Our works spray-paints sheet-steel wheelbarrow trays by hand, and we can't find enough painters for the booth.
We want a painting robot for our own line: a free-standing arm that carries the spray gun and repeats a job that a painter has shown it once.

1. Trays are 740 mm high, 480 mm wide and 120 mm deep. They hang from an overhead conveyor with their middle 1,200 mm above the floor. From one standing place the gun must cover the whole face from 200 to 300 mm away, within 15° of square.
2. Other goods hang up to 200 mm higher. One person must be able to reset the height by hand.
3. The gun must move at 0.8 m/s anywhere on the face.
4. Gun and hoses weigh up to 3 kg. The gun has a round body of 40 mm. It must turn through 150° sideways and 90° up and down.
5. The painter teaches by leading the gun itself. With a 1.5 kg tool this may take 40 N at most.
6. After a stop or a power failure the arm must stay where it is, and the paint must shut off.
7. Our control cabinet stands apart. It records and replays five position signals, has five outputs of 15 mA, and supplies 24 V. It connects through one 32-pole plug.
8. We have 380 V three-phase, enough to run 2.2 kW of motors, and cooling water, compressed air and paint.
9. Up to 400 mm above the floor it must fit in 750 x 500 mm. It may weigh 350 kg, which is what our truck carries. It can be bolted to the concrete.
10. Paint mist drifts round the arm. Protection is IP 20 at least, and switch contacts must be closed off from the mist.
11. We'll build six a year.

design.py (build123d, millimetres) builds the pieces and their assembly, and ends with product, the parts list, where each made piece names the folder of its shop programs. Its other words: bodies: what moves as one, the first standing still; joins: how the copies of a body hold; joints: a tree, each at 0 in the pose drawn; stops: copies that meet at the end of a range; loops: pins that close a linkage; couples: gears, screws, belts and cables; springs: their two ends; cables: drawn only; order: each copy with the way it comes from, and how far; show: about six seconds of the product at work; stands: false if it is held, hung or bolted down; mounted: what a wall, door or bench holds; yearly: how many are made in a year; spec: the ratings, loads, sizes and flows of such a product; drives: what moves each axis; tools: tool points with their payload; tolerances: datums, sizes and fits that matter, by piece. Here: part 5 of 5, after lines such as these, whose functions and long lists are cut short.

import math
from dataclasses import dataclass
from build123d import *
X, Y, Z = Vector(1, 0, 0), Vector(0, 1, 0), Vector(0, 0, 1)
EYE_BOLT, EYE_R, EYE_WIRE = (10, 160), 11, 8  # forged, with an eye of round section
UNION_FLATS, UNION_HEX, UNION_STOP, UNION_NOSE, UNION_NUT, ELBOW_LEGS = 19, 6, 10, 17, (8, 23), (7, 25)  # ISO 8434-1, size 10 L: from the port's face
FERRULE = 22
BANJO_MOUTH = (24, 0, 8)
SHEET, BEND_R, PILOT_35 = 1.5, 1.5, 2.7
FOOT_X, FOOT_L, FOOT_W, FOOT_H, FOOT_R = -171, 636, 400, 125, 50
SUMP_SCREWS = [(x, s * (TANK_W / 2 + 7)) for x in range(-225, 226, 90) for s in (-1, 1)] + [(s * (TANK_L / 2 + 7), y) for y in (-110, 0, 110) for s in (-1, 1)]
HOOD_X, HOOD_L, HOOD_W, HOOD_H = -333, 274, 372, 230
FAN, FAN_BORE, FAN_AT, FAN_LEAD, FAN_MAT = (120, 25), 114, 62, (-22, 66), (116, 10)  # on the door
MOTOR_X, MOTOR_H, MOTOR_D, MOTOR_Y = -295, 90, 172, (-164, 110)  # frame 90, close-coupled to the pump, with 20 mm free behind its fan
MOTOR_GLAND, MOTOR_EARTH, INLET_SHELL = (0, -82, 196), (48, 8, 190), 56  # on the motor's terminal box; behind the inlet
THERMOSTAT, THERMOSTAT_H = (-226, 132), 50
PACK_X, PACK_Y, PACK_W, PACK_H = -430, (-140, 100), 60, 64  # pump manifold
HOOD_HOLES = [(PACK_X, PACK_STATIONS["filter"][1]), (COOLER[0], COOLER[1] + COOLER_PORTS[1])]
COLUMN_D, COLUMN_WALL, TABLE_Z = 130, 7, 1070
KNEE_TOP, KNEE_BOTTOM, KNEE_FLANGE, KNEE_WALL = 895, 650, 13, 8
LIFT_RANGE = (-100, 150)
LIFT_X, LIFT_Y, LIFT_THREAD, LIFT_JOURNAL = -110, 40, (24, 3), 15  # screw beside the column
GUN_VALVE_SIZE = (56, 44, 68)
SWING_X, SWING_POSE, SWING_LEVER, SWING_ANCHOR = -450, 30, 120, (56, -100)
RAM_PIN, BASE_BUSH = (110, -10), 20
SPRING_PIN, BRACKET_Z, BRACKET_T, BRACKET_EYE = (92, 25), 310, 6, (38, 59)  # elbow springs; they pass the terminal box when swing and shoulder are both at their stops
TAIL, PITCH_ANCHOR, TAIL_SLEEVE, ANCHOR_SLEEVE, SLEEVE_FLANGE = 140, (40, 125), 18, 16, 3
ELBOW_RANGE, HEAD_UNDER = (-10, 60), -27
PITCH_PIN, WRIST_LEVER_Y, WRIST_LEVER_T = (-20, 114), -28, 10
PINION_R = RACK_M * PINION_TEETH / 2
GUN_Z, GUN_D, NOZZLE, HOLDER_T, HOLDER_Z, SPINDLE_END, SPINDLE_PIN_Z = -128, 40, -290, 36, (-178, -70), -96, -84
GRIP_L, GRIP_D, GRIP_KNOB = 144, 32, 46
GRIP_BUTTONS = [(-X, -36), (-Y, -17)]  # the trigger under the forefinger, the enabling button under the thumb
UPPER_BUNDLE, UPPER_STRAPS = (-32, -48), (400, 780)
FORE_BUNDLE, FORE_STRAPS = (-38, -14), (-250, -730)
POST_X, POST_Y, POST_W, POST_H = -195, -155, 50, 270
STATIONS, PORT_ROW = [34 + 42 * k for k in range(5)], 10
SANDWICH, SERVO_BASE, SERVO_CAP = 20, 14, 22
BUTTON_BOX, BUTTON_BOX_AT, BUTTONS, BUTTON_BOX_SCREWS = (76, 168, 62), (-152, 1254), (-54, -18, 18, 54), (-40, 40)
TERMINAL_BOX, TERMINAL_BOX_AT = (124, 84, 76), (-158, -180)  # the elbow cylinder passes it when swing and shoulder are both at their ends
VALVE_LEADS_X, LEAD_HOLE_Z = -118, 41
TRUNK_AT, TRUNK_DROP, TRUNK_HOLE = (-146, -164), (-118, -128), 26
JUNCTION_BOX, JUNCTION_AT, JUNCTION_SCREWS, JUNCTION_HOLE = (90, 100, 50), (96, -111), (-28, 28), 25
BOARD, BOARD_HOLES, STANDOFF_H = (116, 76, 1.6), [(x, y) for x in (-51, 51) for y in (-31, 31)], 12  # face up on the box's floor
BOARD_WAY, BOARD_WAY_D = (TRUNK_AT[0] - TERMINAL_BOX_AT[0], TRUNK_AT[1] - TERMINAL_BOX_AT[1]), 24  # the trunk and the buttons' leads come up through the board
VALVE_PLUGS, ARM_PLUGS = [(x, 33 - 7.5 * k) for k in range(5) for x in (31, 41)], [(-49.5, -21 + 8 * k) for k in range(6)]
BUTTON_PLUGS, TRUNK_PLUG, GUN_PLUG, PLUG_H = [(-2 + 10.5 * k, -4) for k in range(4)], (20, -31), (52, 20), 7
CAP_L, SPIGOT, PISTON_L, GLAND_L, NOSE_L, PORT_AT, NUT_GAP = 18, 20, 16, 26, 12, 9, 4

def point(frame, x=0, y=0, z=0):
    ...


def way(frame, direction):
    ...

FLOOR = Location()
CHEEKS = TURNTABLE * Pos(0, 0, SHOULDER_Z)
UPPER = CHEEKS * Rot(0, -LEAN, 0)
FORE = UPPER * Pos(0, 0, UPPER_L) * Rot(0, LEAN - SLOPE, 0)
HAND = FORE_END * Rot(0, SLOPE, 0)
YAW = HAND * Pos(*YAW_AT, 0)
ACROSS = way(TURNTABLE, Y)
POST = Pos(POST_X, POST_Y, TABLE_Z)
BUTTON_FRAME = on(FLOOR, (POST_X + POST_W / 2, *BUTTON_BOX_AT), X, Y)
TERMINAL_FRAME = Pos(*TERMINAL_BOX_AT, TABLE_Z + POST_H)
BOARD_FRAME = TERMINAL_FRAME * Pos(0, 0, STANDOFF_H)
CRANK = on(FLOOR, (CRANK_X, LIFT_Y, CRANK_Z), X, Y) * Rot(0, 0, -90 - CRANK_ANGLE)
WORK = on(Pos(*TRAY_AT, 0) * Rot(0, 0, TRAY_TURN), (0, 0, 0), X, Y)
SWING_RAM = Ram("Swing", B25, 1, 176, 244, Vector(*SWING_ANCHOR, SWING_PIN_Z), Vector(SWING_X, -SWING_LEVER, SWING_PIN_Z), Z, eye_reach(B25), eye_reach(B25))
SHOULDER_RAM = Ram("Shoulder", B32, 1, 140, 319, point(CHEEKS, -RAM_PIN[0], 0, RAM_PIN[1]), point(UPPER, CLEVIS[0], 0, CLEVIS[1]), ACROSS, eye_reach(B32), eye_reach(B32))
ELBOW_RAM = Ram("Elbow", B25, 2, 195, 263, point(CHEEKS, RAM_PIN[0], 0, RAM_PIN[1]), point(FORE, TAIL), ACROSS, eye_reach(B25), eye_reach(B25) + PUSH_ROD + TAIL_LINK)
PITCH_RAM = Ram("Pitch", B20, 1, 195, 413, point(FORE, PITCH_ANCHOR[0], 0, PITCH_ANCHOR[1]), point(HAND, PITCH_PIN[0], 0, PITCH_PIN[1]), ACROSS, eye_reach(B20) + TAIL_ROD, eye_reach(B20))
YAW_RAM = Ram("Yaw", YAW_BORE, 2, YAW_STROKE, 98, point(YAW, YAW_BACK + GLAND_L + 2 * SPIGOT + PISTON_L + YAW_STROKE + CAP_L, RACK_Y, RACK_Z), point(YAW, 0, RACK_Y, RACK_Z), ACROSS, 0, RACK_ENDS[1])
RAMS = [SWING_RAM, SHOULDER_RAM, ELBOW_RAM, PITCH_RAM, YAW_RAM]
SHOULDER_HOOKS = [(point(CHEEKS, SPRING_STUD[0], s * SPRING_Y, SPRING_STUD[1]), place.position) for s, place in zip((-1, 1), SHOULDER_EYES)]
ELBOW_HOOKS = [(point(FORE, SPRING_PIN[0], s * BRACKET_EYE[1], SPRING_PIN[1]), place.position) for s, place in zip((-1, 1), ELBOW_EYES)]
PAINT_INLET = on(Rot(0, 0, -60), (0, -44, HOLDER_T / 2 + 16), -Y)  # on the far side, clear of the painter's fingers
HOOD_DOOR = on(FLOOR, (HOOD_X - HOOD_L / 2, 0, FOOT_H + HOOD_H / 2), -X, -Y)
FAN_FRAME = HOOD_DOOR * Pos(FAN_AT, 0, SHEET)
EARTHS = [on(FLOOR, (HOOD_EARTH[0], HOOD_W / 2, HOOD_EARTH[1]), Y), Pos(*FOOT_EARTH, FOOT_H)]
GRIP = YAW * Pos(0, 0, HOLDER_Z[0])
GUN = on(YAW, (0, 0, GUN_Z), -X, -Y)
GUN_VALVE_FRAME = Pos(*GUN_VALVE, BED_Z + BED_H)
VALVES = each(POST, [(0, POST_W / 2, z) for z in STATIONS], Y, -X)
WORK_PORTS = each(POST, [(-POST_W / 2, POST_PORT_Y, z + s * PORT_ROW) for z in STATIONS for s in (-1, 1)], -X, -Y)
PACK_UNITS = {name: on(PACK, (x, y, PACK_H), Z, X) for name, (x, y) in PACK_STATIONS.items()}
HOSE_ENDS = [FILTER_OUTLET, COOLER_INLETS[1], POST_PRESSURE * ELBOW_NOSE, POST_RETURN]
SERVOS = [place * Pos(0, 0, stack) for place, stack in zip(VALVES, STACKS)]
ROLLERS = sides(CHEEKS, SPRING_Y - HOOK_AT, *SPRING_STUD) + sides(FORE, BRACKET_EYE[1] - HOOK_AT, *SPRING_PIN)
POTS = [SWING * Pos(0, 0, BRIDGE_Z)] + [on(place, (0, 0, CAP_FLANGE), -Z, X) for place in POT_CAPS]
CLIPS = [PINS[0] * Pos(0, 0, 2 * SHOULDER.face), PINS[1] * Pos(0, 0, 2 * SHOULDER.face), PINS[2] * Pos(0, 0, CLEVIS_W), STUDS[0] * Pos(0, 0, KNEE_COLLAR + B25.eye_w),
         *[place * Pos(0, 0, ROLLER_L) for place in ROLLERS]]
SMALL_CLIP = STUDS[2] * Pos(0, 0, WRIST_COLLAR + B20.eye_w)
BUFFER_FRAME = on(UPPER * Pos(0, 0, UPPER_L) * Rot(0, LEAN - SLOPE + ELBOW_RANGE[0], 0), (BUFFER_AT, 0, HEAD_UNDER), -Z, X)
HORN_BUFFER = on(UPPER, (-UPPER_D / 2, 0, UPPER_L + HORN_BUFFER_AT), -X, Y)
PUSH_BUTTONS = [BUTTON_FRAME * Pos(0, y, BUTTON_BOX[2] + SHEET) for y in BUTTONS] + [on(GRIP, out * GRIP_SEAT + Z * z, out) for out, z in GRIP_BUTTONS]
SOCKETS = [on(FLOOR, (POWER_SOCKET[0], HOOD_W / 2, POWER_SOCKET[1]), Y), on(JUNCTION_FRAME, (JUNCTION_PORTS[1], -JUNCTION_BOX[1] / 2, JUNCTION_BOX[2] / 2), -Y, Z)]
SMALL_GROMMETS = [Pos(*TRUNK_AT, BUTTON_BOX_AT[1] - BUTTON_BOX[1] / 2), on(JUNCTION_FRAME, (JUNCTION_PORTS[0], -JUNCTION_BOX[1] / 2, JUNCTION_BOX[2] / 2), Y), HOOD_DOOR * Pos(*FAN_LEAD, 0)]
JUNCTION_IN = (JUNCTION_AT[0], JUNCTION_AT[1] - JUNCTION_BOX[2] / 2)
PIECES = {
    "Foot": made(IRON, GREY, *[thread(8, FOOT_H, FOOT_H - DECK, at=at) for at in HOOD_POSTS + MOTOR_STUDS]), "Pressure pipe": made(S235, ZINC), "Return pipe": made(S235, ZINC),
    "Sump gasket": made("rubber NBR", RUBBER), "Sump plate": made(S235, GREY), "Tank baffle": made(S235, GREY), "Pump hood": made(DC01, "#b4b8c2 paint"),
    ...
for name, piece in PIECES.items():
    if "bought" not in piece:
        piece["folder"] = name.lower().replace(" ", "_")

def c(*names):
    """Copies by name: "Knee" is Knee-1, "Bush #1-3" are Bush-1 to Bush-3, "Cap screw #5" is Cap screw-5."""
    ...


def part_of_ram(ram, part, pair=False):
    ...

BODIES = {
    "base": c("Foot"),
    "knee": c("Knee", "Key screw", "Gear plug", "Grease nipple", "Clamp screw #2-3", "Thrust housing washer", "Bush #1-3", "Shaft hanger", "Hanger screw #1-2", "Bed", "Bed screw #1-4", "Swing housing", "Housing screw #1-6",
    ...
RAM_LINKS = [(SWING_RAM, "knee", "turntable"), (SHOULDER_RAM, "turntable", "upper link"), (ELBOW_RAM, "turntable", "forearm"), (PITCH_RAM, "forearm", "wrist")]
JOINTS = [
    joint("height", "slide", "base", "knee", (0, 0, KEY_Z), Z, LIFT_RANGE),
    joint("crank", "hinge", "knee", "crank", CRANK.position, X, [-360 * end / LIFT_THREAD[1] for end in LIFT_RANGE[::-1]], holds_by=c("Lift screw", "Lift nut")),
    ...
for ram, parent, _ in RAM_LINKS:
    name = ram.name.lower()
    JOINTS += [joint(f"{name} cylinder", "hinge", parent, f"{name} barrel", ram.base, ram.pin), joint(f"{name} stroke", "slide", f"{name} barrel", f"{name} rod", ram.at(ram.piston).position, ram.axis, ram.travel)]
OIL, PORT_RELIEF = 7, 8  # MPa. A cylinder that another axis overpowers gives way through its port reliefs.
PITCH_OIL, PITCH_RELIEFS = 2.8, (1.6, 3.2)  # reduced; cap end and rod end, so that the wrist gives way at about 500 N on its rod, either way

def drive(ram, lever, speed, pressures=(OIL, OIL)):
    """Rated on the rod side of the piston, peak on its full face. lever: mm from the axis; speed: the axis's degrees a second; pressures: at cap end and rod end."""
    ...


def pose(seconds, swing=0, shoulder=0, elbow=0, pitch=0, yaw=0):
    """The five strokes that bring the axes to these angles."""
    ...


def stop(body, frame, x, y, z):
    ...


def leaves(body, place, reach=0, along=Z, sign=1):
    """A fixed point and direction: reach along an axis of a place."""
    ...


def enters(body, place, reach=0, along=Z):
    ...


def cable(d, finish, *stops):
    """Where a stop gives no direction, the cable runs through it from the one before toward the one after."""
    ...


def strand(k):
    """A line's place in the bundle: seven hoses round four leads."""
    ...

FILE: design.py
def up_the_link(k):
    (u, v), (x, y) = strand(k), UPPER_BUNDLE
    low, high = UPPER_STRAPS
    tight = lambda z: ("upper link", point(UPPER, x + u, y + v, z), way(UPPER, Z))
    return [stop("turntable", CHEEKS, -78 + u, -100 + v, 70), stop("upper link", UPPER, -56 + u, -64 + v, 250), tight(low),
            stop("upper link", UPPER, -44 + 1.2 * u, -52 + v, 640), tight(high), stop("upper link", UPPER, -44 + 1.3 * u, -90 + 1.2 * v, 885)]


def along_forearm(k, straps=2):
    """A bow beside the elbow lets it open fully; then along the tube, through so many straps."""
    (u, v), (y, z) = strand(k), FORE_BUNDLE
    tight = lambda x: ("forearm", point(FORE, x, y + v, z - u), way(FORE, -X))
    return [stop("forearm", FORE, -62 + u, -168 + 1.2 * v, -14 - u), stop("forearm", FORE, -160, -112 + 1.3 * v, 10 - u), tight(FORE_STRAPS[0]), stop("forearm", FORE, -380, -64 + v, 2 - 1.2 * u),
            stop("forearm", FORE, -560, -38 + v, -2 - 0.9 * u), tight(FORE_STRAPS[1])][:2 + 2 * straps]


def off_post(k, bow):
    """A working line leaves its banjo toward the front, and turns toward the arm in a bow of this radius."""
    mouth = point(WORK_PORTS[k], *BANJO_MOUTH)
    return [("knee", mouth, -Y), ("knee", mouth - (X + Y) * bow, -X)]


def from_post(k, strand_):
    """A working line from its port on the post round the front of the turntable."""
    z, (u, v) = WORK_PORTS[k].position.Z, strand(strand_)
    return [*off_post(k, 46), stop("knee", FLOOR, -345 + u, -208 + v, (z + 1130) / 2), stop("turntable", CHEEKS, -30, -150 + v, -25 + 1.4 * u)]


def to_banjo(ram, k):
    return enters("wrist" if ram is YAW_RAM else f"{ram.name.lower()} barrel", ram.port(k) * Pos(*BANJO_MOUTH), 0, X)


def beside_banjo(ram, k):
    body = f"{ram.name.lower()} barrel"
    return [stop(body, ram.port(k), 68, 0, 50), to_banjo(ram, k)]


def at_board(x, y):
    return "knee", point(BOARD_FRAME, x, y, BOARD[2] + PLUG_H), Z


def out_of_box(k):
    """A lead from the board out through the terminal box's side."""
    y, z = 7 * math.cos(k * math.pi / 3), 7 * math.sin(k * math.pi / 3)
    return [at_board(*ARM_PLUGS[k]), ("knee", point(TERMINAL_FRAME, -TERMINAL_BOX[0] / 2 - 3, y, LEAD_HOLE_Z + z), -X), stop("knee", FLOOR, -268 - z, TERMINAL_BOX_AT[1] + y, 1335)]


def sensor_lead(k, strand_):
    u, v = strand(strand_)
    return out_of_box(k) + [stop("knee", FLOOR, -325 + u, -160 + v, 1200), stop("turntable", CHEEKS, -30, -150 + v, -25 + u)] + up_the_link(strand_)


def valve_lead(k, bypass):
    """Up beside the valves and over them, out of the elbow cylinder's way. The bypass valves' 24 V leads have a colour and a plug of their own."""
    a = math.pi * (2 * k + bypass) / 5
    x, z, place, top = VALVE_LEADS_X - POST_X + 8.5 * math.cos(a), POST_H + LEAD_HOLE_Z + 8.5 * math.sin(a), VALVES[k], STATIONS[-1]
    start = leaves("knee", place * Pos(0, 0, 1.5 * SANDWICH), 24, X) if bypass else leaves("knee", SERVOS[k], SERVO_BASE + SERVO_CAP)
    lane = (-42, 48 - 3.5 * k) if bypass else (44 - 4 * k, 158)
    rise = [stop("knee", POST, *lane, STATIONS[k] + 22)] + [stop("knee", POST, *lane, top + 22)] * (k < 4)
    over = [stop("knee", POST, -8, lane[1] + 4, top + 56), stop("knee", POST, x - 34, 54, z - 6)] if bypass else [stop("knee", POST, x - 8, 80, z - 12)]
    return cable(3, HOSE if bypass else LEAD, start, *rise, *over, ("knee", point(POST, x, TERMINAL_BOX_AT[1] + TERMINAL_BOX[1] / 2 + 3 - POST_Y, z), -Y), back(at_board(*VALVE_PLUGS[2 * k + bypass])))


def from_gun_valve(k, strand_):
    u, v = strand(strand_)
    return [leaves("knee", GUN_VALVE_FRAME * Pos(12 * (k - 1), 0, 0), GUN_VALVE_SIZE[2]), stop("turntable", CHEEKS, -138 + u, -88 + v, -48), stop("turntable", CHEEKS, -116 + u, -156 + v, 0)] + up_the_link(strand_)


def supply(k):
    return leaves("base" if k < 2 else "knee", HOSE_ENDS[k], UNION_NUT[1] + FERRULE)


def to_pack(k):
    """One of three leads that hang side by side from the junction box, and enter the hood beside the pressure hose."""
    u, v = 3 * math.cos(k * math.tau / 3), 3 * math.sin(k * math.tau / 3)
    beside = Pos(*HOOD_HOLES[0], FOOT_H + HOOD_H) * Rot(0, 0, 35 * (k - 1))
    return [leaves("knee", SOCKETS[1] * Pos(u, v, 0), 14, -Z), ("knee", Vector(JUNCTION_AT[0], JUNCTION_IN[1] + v, 822 + u), -X), ("knee", point(SMALL_GROMMETS[1]) + Vector(-u, v), DOWN),
            stop("knee", FLOOR, 70 - u, -190 + v, 630 + u), stop("base", FLOOR, -170, -120 + v, 480 + u), stop("base", FLOOR, -400 - u, 10 + v, 470 + u), enters("base", beside * Pos(0, -9, 0))]


def safety_wire(hooks, body, spare):
    """Through a spring, from its eye bolt to its pin, round which it is looped with length to spare: it keeps a broken spring from flying."""
    pin, eye_ = hooks
    down = (pin - eye_).normalized()
    side, out = ACROSS.cross(down), ACROSS * math.copysign(1, ACROSS.dot(pin - CHEEKS.position))
    return cable(2, WIRE, ("upper link", eye_ + down * 4 + out * 6, down), ("upper link", eye_ + down * 50, down), (body, pin - down * 24, down), (body, pin + side * 13 + out * 6, down),
                 (body, pin + down * spare, -side), (body, pin - side * 11.5 - out * 8, -down))


def back(stop_):
    return stop_[0], stop_[1], stop_[2] * -1


HOSE, BRAIDED, PALE_HOSE, LEAD, EARTH, WIRE = "black rubber", "#a3a7b2 plastic", "#c9ccd4 plastic", "grey plastic", "#8fb52a plastic", "steel"
DOWN = Z * -1

# Rails: 380 V three-phase 4.7 A from the power socket's closed shell, in one cable, to the pump motor's terminal box; fuses, contactor and overload relay are in the cabinet.
# The earth goes with it to the motor, and from there by leads of its own to hood and foot. The hoses' steel braid bonds each cylinder to the post, and a core of the grip's lead the gun.
# 24 V, floating in the cabinet, from the control socket through the trunk to the terminal board, fuse T2.5A: two relays, unloading valve 0.75 A (Play) or five bypass valves 0.2 A each (Teach),
# gun valve 0.2 A, and the hood's fan 0.3 A behind a fuse of its own, T0.5A. The oil thermostat lies in the circuit of the pump's contactor, and stops the pump at 65 C.
# Stop: one contact takes the 24 V from all of these, so the oil is dumped and the gun shuts; the other drops the pump's contactor, through the trunk.
# Without pressure the lock valves shut both sides of each cylinder, whatever the servo valves do: the arm stays where it is, also when the supply fails.
# Play: Start latches the first relay, which shuts the unloading valve. Stop, Teach or the enabling button drops it, and only a new Start brings the pressure back.
# Teach: the second relay opens the bypass valves only while the enabling button in the grip is held; let go, the arm is locked again.
# 10 V through the board's zener barrier: every core to a potentiometer or the grip has its own resistor and zener (12 V; 31 mA at most), earthed by the box and by a core of the trunk.
# The potentiometers have a channel (7.2 V, 7 mA) and a 0 V of their own, which no other load shares; both go to the cabinet as the reference for the wipers.
# The grip's buttons only switch transistors. The enabling button has two contacts that must both close, and the trigger works only while they are closed.
# The cabinet records the gun from its valve's return, and in Play pulls that core to 0 V; a diode keeps this from the second relay.
# Each servo valve takes 15 mA from its amplifier in the cabinet, through trunk and board.
# Oil, ISO VG 22: pump, steel pipe, manifold, filter, pressure hose DN8 (EN 857 1SC, R 85 at least), post; all of it returns through the cooler, which takes the shop's water.
# The unloaded pump's flow through the cooler leaves about 0.1 MPa on the return, which keeps the cylinders full while the arm is led by hand.
# Two working hoses DN6 lead from each valve to its cylinder. Hoses and leads hang in bows that cover the whole range of each joint and of the height.
CABLES = [
    cable(11, HOSE, supply(0), ("base", Vector(*HOOD_HOLES[0], FOOT_H + HOOD_H + 10), Z), stop("base", FLOOR, -470, 110, 560), stop("knee", FLOOR, -382, 54, 698), stop("knee", FLOOR, -344, -202, 764),
          stop("knee", FLOOR, -374, -213, 946), back(supply(2))),
    cable(11, HOSE, supply(3), stop("knee", FLOOR, -142, -175, 668), stop("base", FLOOR, -290, 130, 560),
          ("base", Vector(*HOOD_HOLES[1], FOOT_H + HOOD_H), DOWN), back(supply(1))),
    cable(9, HOSE, *off_post(0, 30), stop("knee", FLOOR, -296, -180, 1062), stop("knee", FLOOR, -262, -112, 1022), stop("knee", FLOOR, -180, -104, 990), stop("knee", FLOOR, -110, -122, 948), to_banjo(SWING_RAM, 0)),
    cable(9, HOSE, *off_post(1, 34), stop("knee", FLOOR, -312, -200, 1060), stop("knee", FLOOR, -335, -192, 960), to_banjo(SWING_RAM, 1)),
    *[cable(9, HOSE, *from_post(2 + k, 3 * k)[:-1], stop("turntable", CHEEKS, -96, -232, -20), stop("turntable", CHEEKS, -90, -236, 98 + 20 * k), *beside_banjo(SHOULDER_RAM, k)) for k in (0, 1)],
    cable(9, HOSE, *off_post(4, 32), stop("knee", FLOOR, -302, -180, 1156), stop("knee", FLOOR, -306, -116, 1100), stop("knee", FLOOR, -270, -20, 1092), stop("turntable", CHEEKS, 234, -32, 0),
          stop("turntable", CHEEKS, 198, -28, 64), to_banjo(ELBOW_RAM, 0)),
    cable(9, HOSE, *off_post(5, 34), stop("knee", FLOOR, -314, -184, 1170), stop("knee", FLOOR, -330, -122, 1106), stop("turntable", CHEEKS, 110, -104, -62), stop("turntable", CHEEKS, 176, -72, 10),
          stop("elbow barrel", ELBOW_RAM.port(1), 160, 16, 30), to_banjo(ELBOW_RAM, 1)),
    cable(9, BRAIDED, *from_post(6, 0), *up_the_link(0), *along_forearm(0, 0), stop("forearm", FORE, -244, -68, 48), to_banjo(PITCH_RAM, 0)),
    cable(9, BRAIDED, *from_post(7, 4), *up_the_link(4), *along_forearm(4, 1), stop("forearm", FORE, -520, -36, 22), to_banjo(PITCH_RAM, 1)),
    *[cable(9, (HOSE, BRAIDED)[k], *from_post(8 + k, 5 + k), *up_the_link(5 + k), *along_forearm(5 + k), stop("wrist", HAND, 92 - 30 * k, -112, 104 - 10 * k), stop("wrist", HAND, 156 - 72 * k, -150, 44), to_banjo(YAW_RAM, k)) for k in (0, 1)],
    cable(9, PALE_HOSE, *from_gun_valve(0, 3), *along_forearm(3), stop("wrist", HAND, 85, -44, 30), stop("wrist", HAND, 74, -42, -120), stop("gun", YAW, 80, 44, -275),
          stop("gun", YAW, 20, 74, -316), stop("gun", YAW, -24, 80, -226), enters("gun", GUN * PAINT_INLET)),
    cable(9, PALE_HOSE, *from_gun_valve(1, 2), *along_forearm(2), stop("wrist", HAND, 112, -38, 10), stop("gun", YAW, 131, 26, -146), stop("gun", YAW, 124, 44, -250), stop("gun", YAW, 102, -14, -233),
          enters("gun", GUN * Pos(-13.5, 0, 0), 48, -Z)),
    cable(5, HOSE, *from_gun_valve(2, 1), *along_forearm(1), stop("wrist", HAND, 104, -20, 10), stop("gun", YAW, 140, 76, -84), stop("gun", YAW, 112, 30, -146), enters("gun", GUN * Pos(13.5, 0, 0), 48, -Z)),
    cable(4, LEAD, *out_of_box(1), stop("knee", FLOOR, -275, -95, 1230), stop("turntable", CHEEKS, 175, 20, -40), stop("turntable", CHEEKS, 90, 125, -20), enters("turntable", POTS[1], 18, -Z)),
    cable(4, LEAD, *sensor_lead(2, 7)[:-1], stop("upper link", UPPER, -38, -14, 826), stop("upper link", UPPER, -34, 66, 872), stop("forearm", FORE, -16, 122, -40), enters("forearm", POTS[2], 18, -Z)),
    cable(4, LEAD, *sensor_lead(3, 8), *along_forearm(8), stop("forearm", FORE, -790, -15, -42), stop("forearm", FORE, -850, 50, -36), stop("forearm", FORE, -900, 74, -12), enters("forearm", POTS[3], 18, -Z)),
    cable(4, LEAD, *sensor_lead(4, 9), *along_forearm(9), stop("wrist", HAND, 66, -78, 100), stop("wrist", HAND, -6, -96, 100), enters("wrist", POTS[4], 18, -Z)),
    cable(4, HOSE, *sensor_lead(5, 10), *along_forearm(10), stop("wrist", HAND, 72, -44, 0), stop("gun", YAW, 84, 8, -160), stop("gun", YAW, 70, 0, -300), stop("gun", YAW, 26, 0, -348),
          *[leaves("gun", GRIP, z - GRIP_L) for z in (-4, 10)], ("gun", point(GRIP, 7, 0, GRIP_BUTTONS[0][1]), Z)),
    cable(2.5, LEAD, ("gun", point(GRIP, 7, 2, GRIP_BUTTONS[0][1]), Z), ("gun", point(GRIP, 2, 7, GRIP_BUTTONS[1][1]), Z)),
    cable(4, HOSE, at_board(*GUN_PLUG), ("knee", point(TERMINAL_FRAME, VALVE_LEADS_X - TERMINAL_BOX_AT[0], TERMINAL_BOX[1] / 2, LEAD_HOLE_Z), Y), stop("knee", FLOOR, -108, -104, 1330),
          ("knee", Vector(TRUNK_DROP[0], TRUNK_DROP[1] + 7.5, TABLE_Z - 5), DOWN), stop("knee", FLOOR, -160, -92, 1022), stop("knee", FLOOR, -300, -92, 996), stop("knee", FLOOR, -420, -112, 1004),
          stop("knee", FLOOR, -490, -104, 1020), enters("knee", GUN_VALVE_FRAME * Pos(0, 0, 40), GUN_VALVE_SIZE[0] / 2, X)),
    *[valve_lead(k, bypass) for k in range(5) for bypass in (0, 1)],
    *[cable(2.5, LEAD, leaves("knee", PUSH_BUTTONS[k], 12, -Z), stop("knee", BUTTON_FRAME, 8, BUTTONS[k] + 14, 36 - 3 * k), leaves("knee", Pos(*TRUNK_AT, TABLE_Z + POST_H) * Rot(0, 0, 25 * k - 75) * Pos(8, 0, 0)),
            leaves("knee", BOARD_FRAME * Pos(*BOARD_WAY, 8) * Rot(0, 0, 25 * k - 75) * Pos(8, 0, 0)), stop("knee", BOARD_FRAME, 6 + 7 * k, 2 + k, 48), back(at_board(*BUTTON_PLUGS[k]))) for k in range(4)],
    cable(10, HOSE, leaves("knee", BOARD_FRAME * Pos(*TRUNK_PLUG, 15), 0, Y * 2 + Z), enters("knee", BOARD_FRAME * Pos(*BOARD_WAY, -STANDOFF_H)), ("knee", SMALL_GROMMETS[0].position, DOWN), ("knee", Vector(*TRUNK_DROP, TABLE_Z - 5), DOWN),
          stop("knee", FLOOR, -60, -122, 990), stop("knee", FLOOR, 44, -128, 985), ("knee", Vector(*JUNCTION_IN, KNEE_TOP), DOWN), enters("knee", SOCKETS[1], 14, -Z)),
    cable(4, LEAD, *out_of_box(0), stop("knee", FLOOR, -262, -120, 1200), stop("knee", FLOOR, -252, -70, 1060), stop("knee", FLOOR, -196, -40, 990), stop("knee", FLOOR, -200, -20, 880),
          stop("knee", FLOOR, -290, -10, 796), stop("knee", FLOOR, -380, -5, 856), stop("knee", FLOOR, -428, 0, 830), enters("knee", POTS[0], 18, -Z)),  # long enough to draw it out through the knee's floor
    cable(4, HOSE, *to_pack(0), stop("base", FLOOR, -444, 8, 330), leaves("base", SMALL_GROMMETS[2]), stop("base", HOOD_DOOR, FAN_LEAD[0] - 8, FAN_LEAD[1] - 24, 24), enters("base", FAN_FRAME * Pos(0, 16, 14), FAN[0] / 2, -X)),
    cable(4, HOSE, *to_pack(1), ("base", Vector(PACK_X, 3, 335), -Y), stop("base", FLOOR, PACK_X + 3, -64, 330), enters("base", PACK_UNITS["unloader"], 72)),
    cable(4, HOSE, *to_pack(2), stop("base", FLOOR, -400, 28, 324), stop("base", FLOOR, -330, 70, 312), stop("base", FLOOR, -254, 108, 290), stop("base", FLOOR, -228, 128, 240),
          enters("base", Pos(*THERMOSTAT, FOOT_H), THERMOSTAT_H)),
    cable(10, HOSE, leaves("base", SOCKETS[0], 14, -Z), leaves("base", SOCKETS[0], SHEET + INLET_SHELL, -Z), stop("base", FLOOR, -226, 10, 330), stop("base", FLOOR, -222, -126, 330), ("base", Vector(-254, -148, 326), -X),
          ("base", Vector(MOTOR_X, 0, FOOT_H) + MOTOR_GLAND, Y)),  # long enough to lift the hood
    cable(2.5, EARTH, ("base", Vector(MOTOR_X, 0, FOOT_H) + MOTOR_EARTH, X), stop("base", FLOOR, -226, -40, 304), stop("base", FLOOR, -208, -36, 286), stop("base", FLOOR, -212, 70, 296), stop("base", FLOOR, -230, 152, 300),
          enters("base", EARTHS[0], 10, -Z)),
    cable(2.5, EARTH, ("base", Vector(MOTOR_X, 0, FOOT_H) + MOTOR_EARTH, X), stop("base", FLOOR, -228, 40, 296), stop("base", FLOOR, -238, 130, 262), stop("base", FLOOR, -244, 152, 200), enters("base", EARTHS[1], 5)),
    *[safety_wire(hooks, "turntable", 50) for hooks in SHOULDER_HOOKS], *[safety_wire(hooks, "forearm", 20) for hooks in ELBOW_HOOKS],
]


# ================================================================ order of assembly
def put(direction, *names, frame=FLOOR, travel=120, **more):
    copies = [copy for name in names for copy in ([name] if name.startswith("@") or "-" in name.partition(" #")[0] else c(name))]
    return {"put": copies, **({"from": [round(v, 5) for v in way(frame, direction)], "travel": travel} if direction is not None else {}), **more}


def group(name, *steps):
    return {"group": name, "steps": list(steps)}


def ram_steps(ram, *more):
    """A cylinder is built on the bench: rod and piston, then tube, cap and gland."""
    up, frame = Z, ram.at(0)
    one = lambda part: part_of_ram(ram, part)
    statics, name = part_of_ram(ram, "Static seal", True), ram.name.lower()
    step = lambda direction, *copies, travel=60: put(direction, *copies, frame=frame, travel=travel)
    return [group(f"{name} cap", step(None, *one("Cap")), step(up, statics[0])),
            group(f"{name} gland", step(None, *one("Gland")), step(-up, statics[1]), *[step(up, copy) for copy in one("Rod seal") + one("Wiper")]),
            group(f"{name} cylinder", step(None, *one("Piston")), step(up, *one("Piston seal")), step(up, *one("rod")), step(-up, *one("tube"), travel=ram.tube), step(-up, f"@{name} cap"), step(up, f"@{name} gland", travel=ram.rod + 40),
                  step(X, *one("Banjo")), *[step(direction, name) for direction, name in more])]


def pot_steps(k):
    return [put(-Z, f"Potentiometer #{k}", f"Potentiometer shaft #{k}", frame=POTS[k - 1]), put(-Z, f"Pot screw #{2 * k - 1}-{2 * k}", frame=POTS[k - 1])]


def pivot_steps(name, frame, k, far_screws, near_screws):
    step = lambda direction, *names: put(direction, *names, frame=frame)
    return [*[step(Y * s, f"{name} {part} #{n}") for n, s in ((1, -1), (2, 1)) for part in ("shim", "spacer")],
            step(-Y, f"{name} outer ring #1", f"{name} inner ring #1"), step(Y, f"{name} outer ring #2", f"{name} inner ring #2"),
            step(Y, f"{name} shaft"), put(X, f"Hub screw #{k - 1}", frame=UPPER, travel=60), step(-Y, f"{name} nut"), step(-Y, f"{name} cap"), step(-Y, f"Cap screw #{near_screws}"), step(Y, f"{name} pot cap"), step(Y, f"Cap screw #{far_screws}"), *pot_steps(k)]


def bolt_steps(name):
    return [put(direction, f"{name} {part}", frame=FORE) for direction, part in ((-Y, "spacer #1"), (Y, "spacer #2"), (-Y, "pin"), (Y, "washer"), (Y, "nut"))]


def clip_step(name, place):
    return put(-X, name, frame=place)


EYE_SIDES = {1: -1, 2: -1, 3: 1, 4: 1}  # along the upper link, from each eye bolt's nuts to its eye
ORDER = [
    group("sump", put(None, "Sump plate"), put(Z, "Tank baffle")),
    group("foot", put(None, "Foot"), put(-Z, "Sump gasket"), put(-Z, "@sump"), put(-Z, f"Sump screw #1-{len(SUMP_SCREWS)}")),
    put(None, "@foot"), put(Y, "Port plug #5"), put(Z, "Motor stud #1-4", "Earth screw #2", "Oil cooler", "Oil thermostat"),
    group("suction", put(None, "Suction pipe"), put(Z, "Suction bush")),
    group("pump set", put(None, "Pump motor"), put(Y, "Gear pump"), put(Y, "Pump screw #1-2"), put(-Z, "@suction")),
    put(Z, "@pump set", travel=160),
    *[{"put": c(f"Motor {part} #{copies}"), "path": [[0, 0, 10.5 if part == "washer" else 9], [s * 60, 0, 0]]} for part in ("washer", "nut") for copies, s in (("1-2", -1), ("3-4", 1))],
    group("manifold", put(None, "Pump manifold"), put(Y, "Port plug #1"), put(-Y, "Port plug #2"), put(-Y, "Angle fitting #1"), put(Y, "Angle fitting #2")),
    put(Z, "@manifold"), put(Z, "Manifold screw #1-2"), put(Z, "Relief valve", "Unloading valve", "Accumulator", "Pressure filter", "Pressure gauge"),
    put(Z, "Supply fitting #1-4"), put(Z, "Union nut #1-4"), put(Z, "Pressure pipe", "Return pipe", travel=200), put(Z, "Hose end #1-2", "Filler cap", "Hood post #1-2"),
    group("hood", put(None, "Pump hood"), put(Z, "Large grommet #1-2", "Hood plug #1-2"), put(Y, "Power socket"), put(Y, "Earth screw #1"), put(-Y, "Earth nut"), put(-Y, "Inlet shell")),
    group("door", put(None, "Hood door"), put(-X, "Hood fan", "Small grommet #3"), put(X, "Fan screw #1-4"), put(Z, "Filter mat")),
    put(Z, "@hood", travel=250), put(Z, "Hood eye #1-2"), put(-X, "@door"), put(-X, "Door screw #1-4"),
    put(Z, "Column socket"), put(Z, "Socket screw #1-4"), put(Z, "Column", travel=200), put(-Y, "Clamp screw #1"), put(Z, "Column cap"),
    put(Z, "Nut stand"), put(Z, "Lift nut"), put(Z, "Lift screw", travel=220), put(Z, "Thrust shaft washer", "Thrust housing washer"),
    group("knee", put(None, "Knee"), put(Z, "Bush #1"), put(-X, "Bush #3"), put(-Y, "Gear plug"), put(Z, "Knee stud"), put(-Z, "Knee stud nut", travel=40)),
    put(Z, "@knee", travel=440), put(X, "Key screw"), put(X, "Clamp screw #2-3"), put(Z, "Mitre gear #1"), {"put": c("Cross pin #1"), "path": [[-45, 0, 0], [0, 0, 100]]},
    group("hanger", put(None, "Shaft hanger"), put(X, "Bush #2")),
    put(Z - X, "Mitre gear #2"), put(Z, "@hanger"), put(Z, "Hanger screw #1-2"), put(-X, "Crank shaft", travel=500), put(-Y, "Cross pin #2", frame=CRANK),
    group("crank", put(None, "Crank hub"), put(X, "Crank", frame=CRANK)),
    put(-X, "@crank"), put(-Y, "Cross pin #3", frame=CRANK),
    *ram_steps(SWING_RAM, (-Z, "Rod nut #4"), (-Z, "Rod end #1"), (Z, "Rod nut #1"), (Z, "Rod end #2")),
    group("swing lever", put(None, "Swing lever"), put(Z, "Lever washer"), put(Z, "@swing cylinder"), put(Z, "Lever stud")),
    group("bed", put(None, "Bed"), put(Z, "Swing housing"), put(Z, "Housing screw #1-6"), put(-Y, "Grease nipple"), put(Z, "Swing bearing cup #2", "Swing bearing cone #2"), put(Z, "Lip seal #2"), put(Z, "Turntable", travel=180),
          put(-Z, "Swing spacer"), put(-Z, "Swing bearing cup #1", "Swing bearing cone #1"), put(-Z, "Lip seal #1"), put(-Z, "Seal sleeve"), put(-Z, "@swing lever"), put(-Z, "Swing washer"), put(-Z, "Swing nut"), put(X, "Pinch screw", travel=60),
          put(-Z, "Pot bridge"), put(-Z, "Bridge screw #1-2")),
    put(Z, "@bed"), put(Z, "Bed screw #1-4"), clip_step("Clip #4", CLIPS[3]), *pot_steps(1),
    put(Z, "Gun valve"), put(Z, "Gun valve screw #1-2"),
    group("junction box", put(None, "Junction box"), put(-Z, "Control socket", "Small grommet #2"), {"put": c("Socket nut"), "path": [[0, 0, 25], [0, -60, 0]]}),
    group("post", put(None, "Valve post"), put(Z, "Port plug #3-4"), put(-X, "Banjo #11-20"),
          *[put(Y, name) for name in ("Port relief valve #1-5", "Bypass valve #1-5", "Lock valve #1-5", "Reducing valve", "Servo valve #1-5", "Valve screw #1-16", "Long valve screw #1-4")]),
    group("table", put(None, "Table"), put(Z, "@post"), put(-Z, "Post screw #1-2"),
          *[put(-Z, name) for name in ("Short port extension", "Angle fitting #3", "Long port extension", "Supply fitting #5", "Hose end #4")], put(-X, "Hose end #3")),
    put(-Y, "@junction box"), put(Z, "Junction screw #1-2", "Junction grommet"), put(Z, "@table", travel=200), put(-Z, "Table screw #1-4", travel=260),
    group("junction lid", put(None, "Junction lid"), put(Y, "Junction gasket")),
    put(-Y, "@junction lid"), put(-X, "Lid screw #5"), put(X, "Lid screw #6"),
    group("button box", put(None, "Button box"), put(-Z, "Small grommet #1")),
    put(X, "@button box"), put(X, "Box screw #1-2"),
    group("button lid", put(None, "Button lid"), put(X, "Stop button", "Teach switch", "Push button #1-2"), put(-X, "Button nut #1-4", "Button gasket")),
    put(X, "@button lid"), put(-Y, "Lid screw #1"), put(Y, "Lid screw #2"),
    group("terminal box", put(None, "Terminal box"), put(-Z, "Standoff #1-4")),
    put(Z, "@terminal box"), put(Z, "Box screw #3-4", "Trunk grommet"), put(Z, "Terminal board"), put(Z, "Board screw #1-4"), put(Y, "Large grommet #3"), put(-X, "Large grommet #4"),
    group("terminal lid", put(None, "Terminal lid"), put(-Z, "Terminal gasket")),
    put(Z, "@terminal lid"), put(-X, "Lid screw #3"), put(X, "Lid screw #4"),
    *[group(name.lower(), put(None, name), put(Y * -s, f"Base spacer #{k}", f"Base spacer #{k + 2}", frame=CHEEKS)) for name, k, s in (("Cheek", 1, -1), ("Far cheek", 2, 1))],
    *[put(Y * s, *names, frame=CHEEKS) for name, k, s in (("@cheek", 1, -1), ("@far cheek", 2, 1)) for names in ([f"Cheek dowel #{k}", f"Cheek dowel #{k + 2}"], [name], [f"Cheek screw #{k}", f"Cheek screw #{k + 2}", f"Spring stud #{k}"])],
    *[group(f"eye bolt {k}", put(None, f"Eye bolt #{k}"), put(Z * -side, f"Trim lock nut #{k}", frame=UPPER, travel=EYE_BOLT[1])) for k, side in EYE_SIDES.items()],
    group("upper link", put(None, "Upper tube"), put(-Z, "Spring bracket", frame=UPPER, travel=BRACKET_Z), put(-Z, "Lower hub", frame=UPPER), put(Y, "Upper hub", "Spring bar", frame=UPPER, travel=160), put(-X, "Clevis", frame=UPPER),
          put(-Z, "Buffer seat", frame=BUFFER_FRAME), put(Z, "Tube plug", frame=UPPER), put(-Z, "Elbow buffer #1", frame=BUFFER_FRAME), put(Z, "Elbow buffer #2", frame=HORN_BUFFER),
          *[put(Z * s, name, frame=UPPER, travel=EYE_BOLT[1]) for k, side in EYE_SIDES.items() for name, s in ((f"@eye bolt {k}", side), (f"Trim nut #{k}", -side))]),
    put(Z, "@upper link", frame=UPPER), *pivot_steps("Shoulder", CHEEKS, 2, "1-4", "17-20"),
    *ram_steps(SHOULDER_RAM, (-Z, "Rod nut #5"), (-Z, "Rod end #3"), (Z, "Rod nut #2"), (Z, "Rod end #4")),
    put(-X, "@shoulder cylinder", frame=UPPER), put(-Y, "Base pin #1", "Clevis pin", frame=CHEEKS), clip_step("Clip #1", CLIPS[0]), put(Z, "Clip #3", frame=UPPER),
    group("forearm", put(None, "Elbow head"), *[put(direction, *names, frame=FORE, travel=600 if "Forearm yoke" in names else 80) for direction, *names in (
        (-X, "Forearm tube", "Forearm brace"), (-X, "Forearm yoke"), (-Y, "Tube screw #1-5"), (-X, "Wrist eye"), (Z, "Tube screw #6-7"))]),
    put(Z, "@forearm", frame=UPPER), *pivot_steps("Elbow", FORE, 3, "5-8", "21-24"),
    *ram_steps(ELBOW_RAM, (-Z, "Rod nut #6"), (-Z, "Rod end #5"), (Z, "Rod nut #3"), (Z, "Push rod"), (Z, "Tail link"), (Z, "Rod end #6")),
    put(X - Z * 0.4, "@elbow cylinder", frame=UPPER), *bolt_steps("Tail"), put(-Y, "Base pin #2", "Spring pin", frame=CHEEKS),
    clip_step("Clip #2", CLIPS[1]), *[step for k, place in enumerate(ROLLERS, 1) for step in (put(Z, f"Spring roller #{k}", frame=place), clip_step(f"Clip #{k + 4}", place))],
    put(-Y, "Shoulder spring #1", "Elbow spring #1", frame=CHEEKS), put(Y, "Shoulder spring #2", "Elbow spring #2", frame=CHEEKS),
    *ram_steps(PITCH_RAM, (-Z, "Tail rod"), (-Z, "Pitch rod nut #2"), (-Z, "Small rod end #1"), (Z, "Pitch rod nut"), (Z, "Small rod end #2")),
    put(Z, "@pitch cylinder", frame=FORE), *bolt_steps("Anchor"),
    *ram_steps(YAW_RAM, (Z, "Rack")),
    group("wrist", put(None, "Yaw housing"), *[put(direction, *names, frame=YAW) for direction, *names in (
        (Z, "Wrist outer ring #3", "Wrist inner ring #3"), (X, "@yaw cylinder"), (Z, "Yaw spindle"), (Z, "Wrist outer ring #4", "Wrist inner ring #4"), (Z, "Wrist pot cap #2"), (Z, "Cap screw #13-16"),
        (-X, "Rack plug"), (Y, "Yaw dowel #1-2"), (Y, "Wrist lever"), (Y, "Yaw screw #1-2"), (Y, "Wrist stud"), (-Y, "Wrist stud nut"))]),
    *[put(direction, *names, frame=HAND) for direction, *names in (
        (Y, "Wrist outer ring #1", "Wrist inner ring #1"), (Y, "Wrist spacer", "Wrist sleeve"), (Y, "Wrist outer ring #2", "Wrist inner ring #2"), (Y, "Wrist shaft"), (-Y, "Wrist washer"), (-Y, "@wrist"), (X, "Lever screw"), (-Y, "Wrist nut"),
        (Y, "Wrist pot cap #1"), (Y, "Cap screw #9-12"))],
    clip_step("Small clip", SMALL_CLIP), *pot_steps(4), *pot_steps(5),
    *[put(direction, *names, frame=YAW) for direction, *names in ((-Z, "Gun holder"), (-Y, "Cross pin #4"), (-X, "Spray gun"), (-Y, "Set screw"), (-Z, "Grip"), (-Y, "Cross pin #5"), (-X, "Trigger button"), (-Y, "Enabling button"), (-Z, "Grip bush"))],
    put(None, "Upper strap #1-2", "Forearm strap #1-2", in_place="tied"),
    put(Z, "Conveyor"), put(-Z, "Tray", frame=WORK, travel=30),
]


def joined(how, first, *others):
    return [[*c(first), copy, how] for copy in c(*others)]


product = {
    "name": "Hydraulic painting robot on a column stand",
    "yearly": 6,
    "pieces": PIECES,
    "bodies": BODIES,
    # Caps and glands are torqued on the tubes' ends by their flats; their threads are timed to the ports, and the lock nuts of the rod ends clock each barrel.
    # Thread locker goes on pistons, studs, set screws and shaft nuts, and seals every screw through the tank's deck.
    "joins": [
        *joined("clamp", "Column socket", "Column"), *joined("glue", "Column", "Column cap"), *joined("glue", "Nut stand", "Column socket"), *joined("press", "Nut stand", "Lift nut"),  # glue: retaining compound
        *joined("glue", "Forearm tube", "Elbow head", "Forearm yoke", "Wrist eye"), *joined("glue", "Forearm brace", "Elbow head", "Forearm yoke"),  # epoxy takes up the play; the cross screws back it up
        *joined("glue", "Buffer seat", "Elbow buffer #1"), *joined("glue", "Upper tube", "Elbow buffer #2"), *[pair for box in ("Button", "Terminal", "Junction") for pair in joined("glue", f"{box} lid", f"{box} gasket")],
        *joined("press", "Foot", "Suction bush"), *joined("press", "Grip", "Grip bush"), *joined("rests", "Filter mat", "Hood fan"),
        *joined("crimp", "Pressure pipe", "Union nut #1-2"), *joined("crimp", "Return pipe", "Union nut #3-4"),  # the nuts close their cutting rings on the pipes
        *joined("press", "Cross pin #1", "Mitre gear #1", "Lift screw"), *joined("press", "Cross pin #2", "Mitre gear #2", "Crank shaft"),
        *joined("press", "Cross pin #3", "Crank hub", "Crank shaft"), *joined("press", "Cross pin #4", "Gun holder", "Yaw spindle"), *joined("press", "Cross pin #5", "Gun holder", "Grip"),
        *joined("press", "Cheek", "Base spacer #1", "Base spacer #3"), *joined("press", "Far cheek", "Base spacer #2", "Base spacer #4"),
        *[[*part_of_ram(ram, "Gland"), *part_of_ram(ram, "Wiper"), "press"] for ram, _, _ in RAM_LINKS],
        *joined("press", "Knee", "Bush #1", "Bush #3"), *joined("press", "Shaft hanger", "Bush #2"),
        *joined("weld", "Crank hub", "Crank"), *joined("weld", "Upper tube", "Lower hub", "Upper hub", "Spring bar", "Spring bracket", "Clevis", "Buffer seat", "Tube plug"), *joined("weld", "Sump plate", "Tank baffle"),  # TIG fillets
        *joined("press", "Swing housing", "Swing bearing cup #1-2", "Lip seal #1-2"), *joined("press", "Turntable", "Cheek dowel #1-4", "Potentiometer shaft #1"),
        *joined("press", "Shoulder shaft", "Potentiometer shaft #2"), *joined("press", "Elbow shaft", "Potentiometer shaft #3"), *joined("press", "Wrist shaft", "Potentiometer shaft #4"),
        *joined("press", "Elbow head", "Elbow outer ring #1-2"),
        *joined("press", "Yaw spindle", "Potentiometer shaft #5", "Wrist inner ring #3-4"), *joined("press", "Yaw housing", "Rack plug", "Yaw dowel #1-2", "Wrist outer ring #3-4"), *joined("press", "Terminal box", "Standoff #1-4"),
        *joined("tie", "Upper tube", "Upper strap #1-2"), *joined("tie", "Forearm tube", "Forearm strap #1-2"),  # stretched round and buttoned
        *joined("rests", "Tray", "Conveyor"),  # it hangs on the two hooks
    ],
    "joints": JOINTS,
    "loops": [{"between": [f"{ram.name.lower()} rod", link], "at": list(ram.tip), "axis": list(ram.pin)} for ram, _, link in RAM_LINKS],
    "couples": [
        {"follows": "lift screw", "drive": "crank", "ratio": -1, "between": c("Mitre gear #1-2")},
        {"follows": "height", "drive": "lift screw", "ratio": LIFT_THREAD[1] / 360, "between": c("Lift nut", "Lift screw")},
        {"follows": "yaw", "drive": "yaw stroke", "ratio": -math.degrees(1 / PINION_R), "between": c("Yaw spindle", "Rack")},
    ],
    "stops": [{"joint": "height", "at": end, "between": c("Key screw", "Column")} for end in LIFT_RANGE]
             + [{"joint": "elbow", "at": end, "between": c("Elbow head", f"Elbow buffer #{k}")} for k, end in enumerate(ELBOW_RANGE, 1)]
             + [{"joint": f"{ram.name.lower()} stroke", "at": end, "between": part_of_ram(ram, "Piston") + part_of_ram(ram, part)} for ram in RAMS for end, part in zip(ram.travel, ("Cap", "Gland"))],
    "springs": [{"copy": f"{name}-{k + 1}", "from": [first, list(low)], "to": [second, list(high)]}
                for name, hooks, first, second in (("Shoulder spring", SHOULDER_HOOKS, "turntable", "upper link"), ("Elbow spring", ELBOW_HOOKS, "forearm", "upper link"))
                for k, (low, high) in enumerate(hooks)],
    # At the axes, rated, as drawn (and least over the range): swing 240 (165) N m, shoulder 465 (345), elbow 235 (205), pitch 41 (27), yaw 16.
    "drives": [drive(SWING_RAM, SWING_LEVER, 60), drive(SHOULDER_RAM, RAM_PIN[0], 60), drive(ELBOW_RAM, TAIL, 60), drive(PITCH_RAM, math.hypot(*PITCH_PIN), 180, (PITCH_RELIEFS[0], PITCH_OIL)),
               drive(YAW_RAM, PINION_R, 180)],
    "tools": [{"on": "Spray gun-1", "at": list(point(YAW, 0, 0, GUN_Z)), "payload_kg": 3}],
    # Each pair is screwed together before painting, drilled and reamed for its dowels through both pieces, and kept as a set.
    "tolerances": {"together": [["Turntable", "Cheek"], ["Turntable", "Far cheek"], ["Yaw housing", "Wrist lever"]]},
    "cables": CABLES,
    "order": ORDER,
    "show": [pose(1, -8, 8, 2, -10, -10), pose(0.9, -8, 0, -8, 12, -10), pose(0.9, -22, 0, -8, 12, 20), pose(1, -22, 14, 14, -32, 20),
             pose(1.4, 30, 14, 28, -60, -60), pose(1.3)],
    "stands": False,
    "mounted": c("Foot", "Conveyor"),
    "spec": {"grams": 260000,
             "volts": 380, "watts": 2200, "ip": 20,  # the vented hood's; the three boxes with contacts in them are welded shut and gasketed
             "loads": [{"in": "Sump plate-1", "bar": 0.02},  # the tank is vented: only the oil's own head
                       *[{"in": f"{ram.name} tube-1", "bar": 10 * PORT_RELIEF} for ram in RAMS]],
             "flows": [{"of": "oil", "bar": 10 * OIL, "in": list(point(ram.port(k), 22, 0, 8)), "out": list(point(ram.at(z), x)), "bore": 3}
                       for ram in RAMS for k, z, x in ((0, CAP_L + SPIGOT + 2, 0), (1, ram.gland - SPIGOT - 2, (ram.size.bore + ram.size.rod) / 4))]},
}
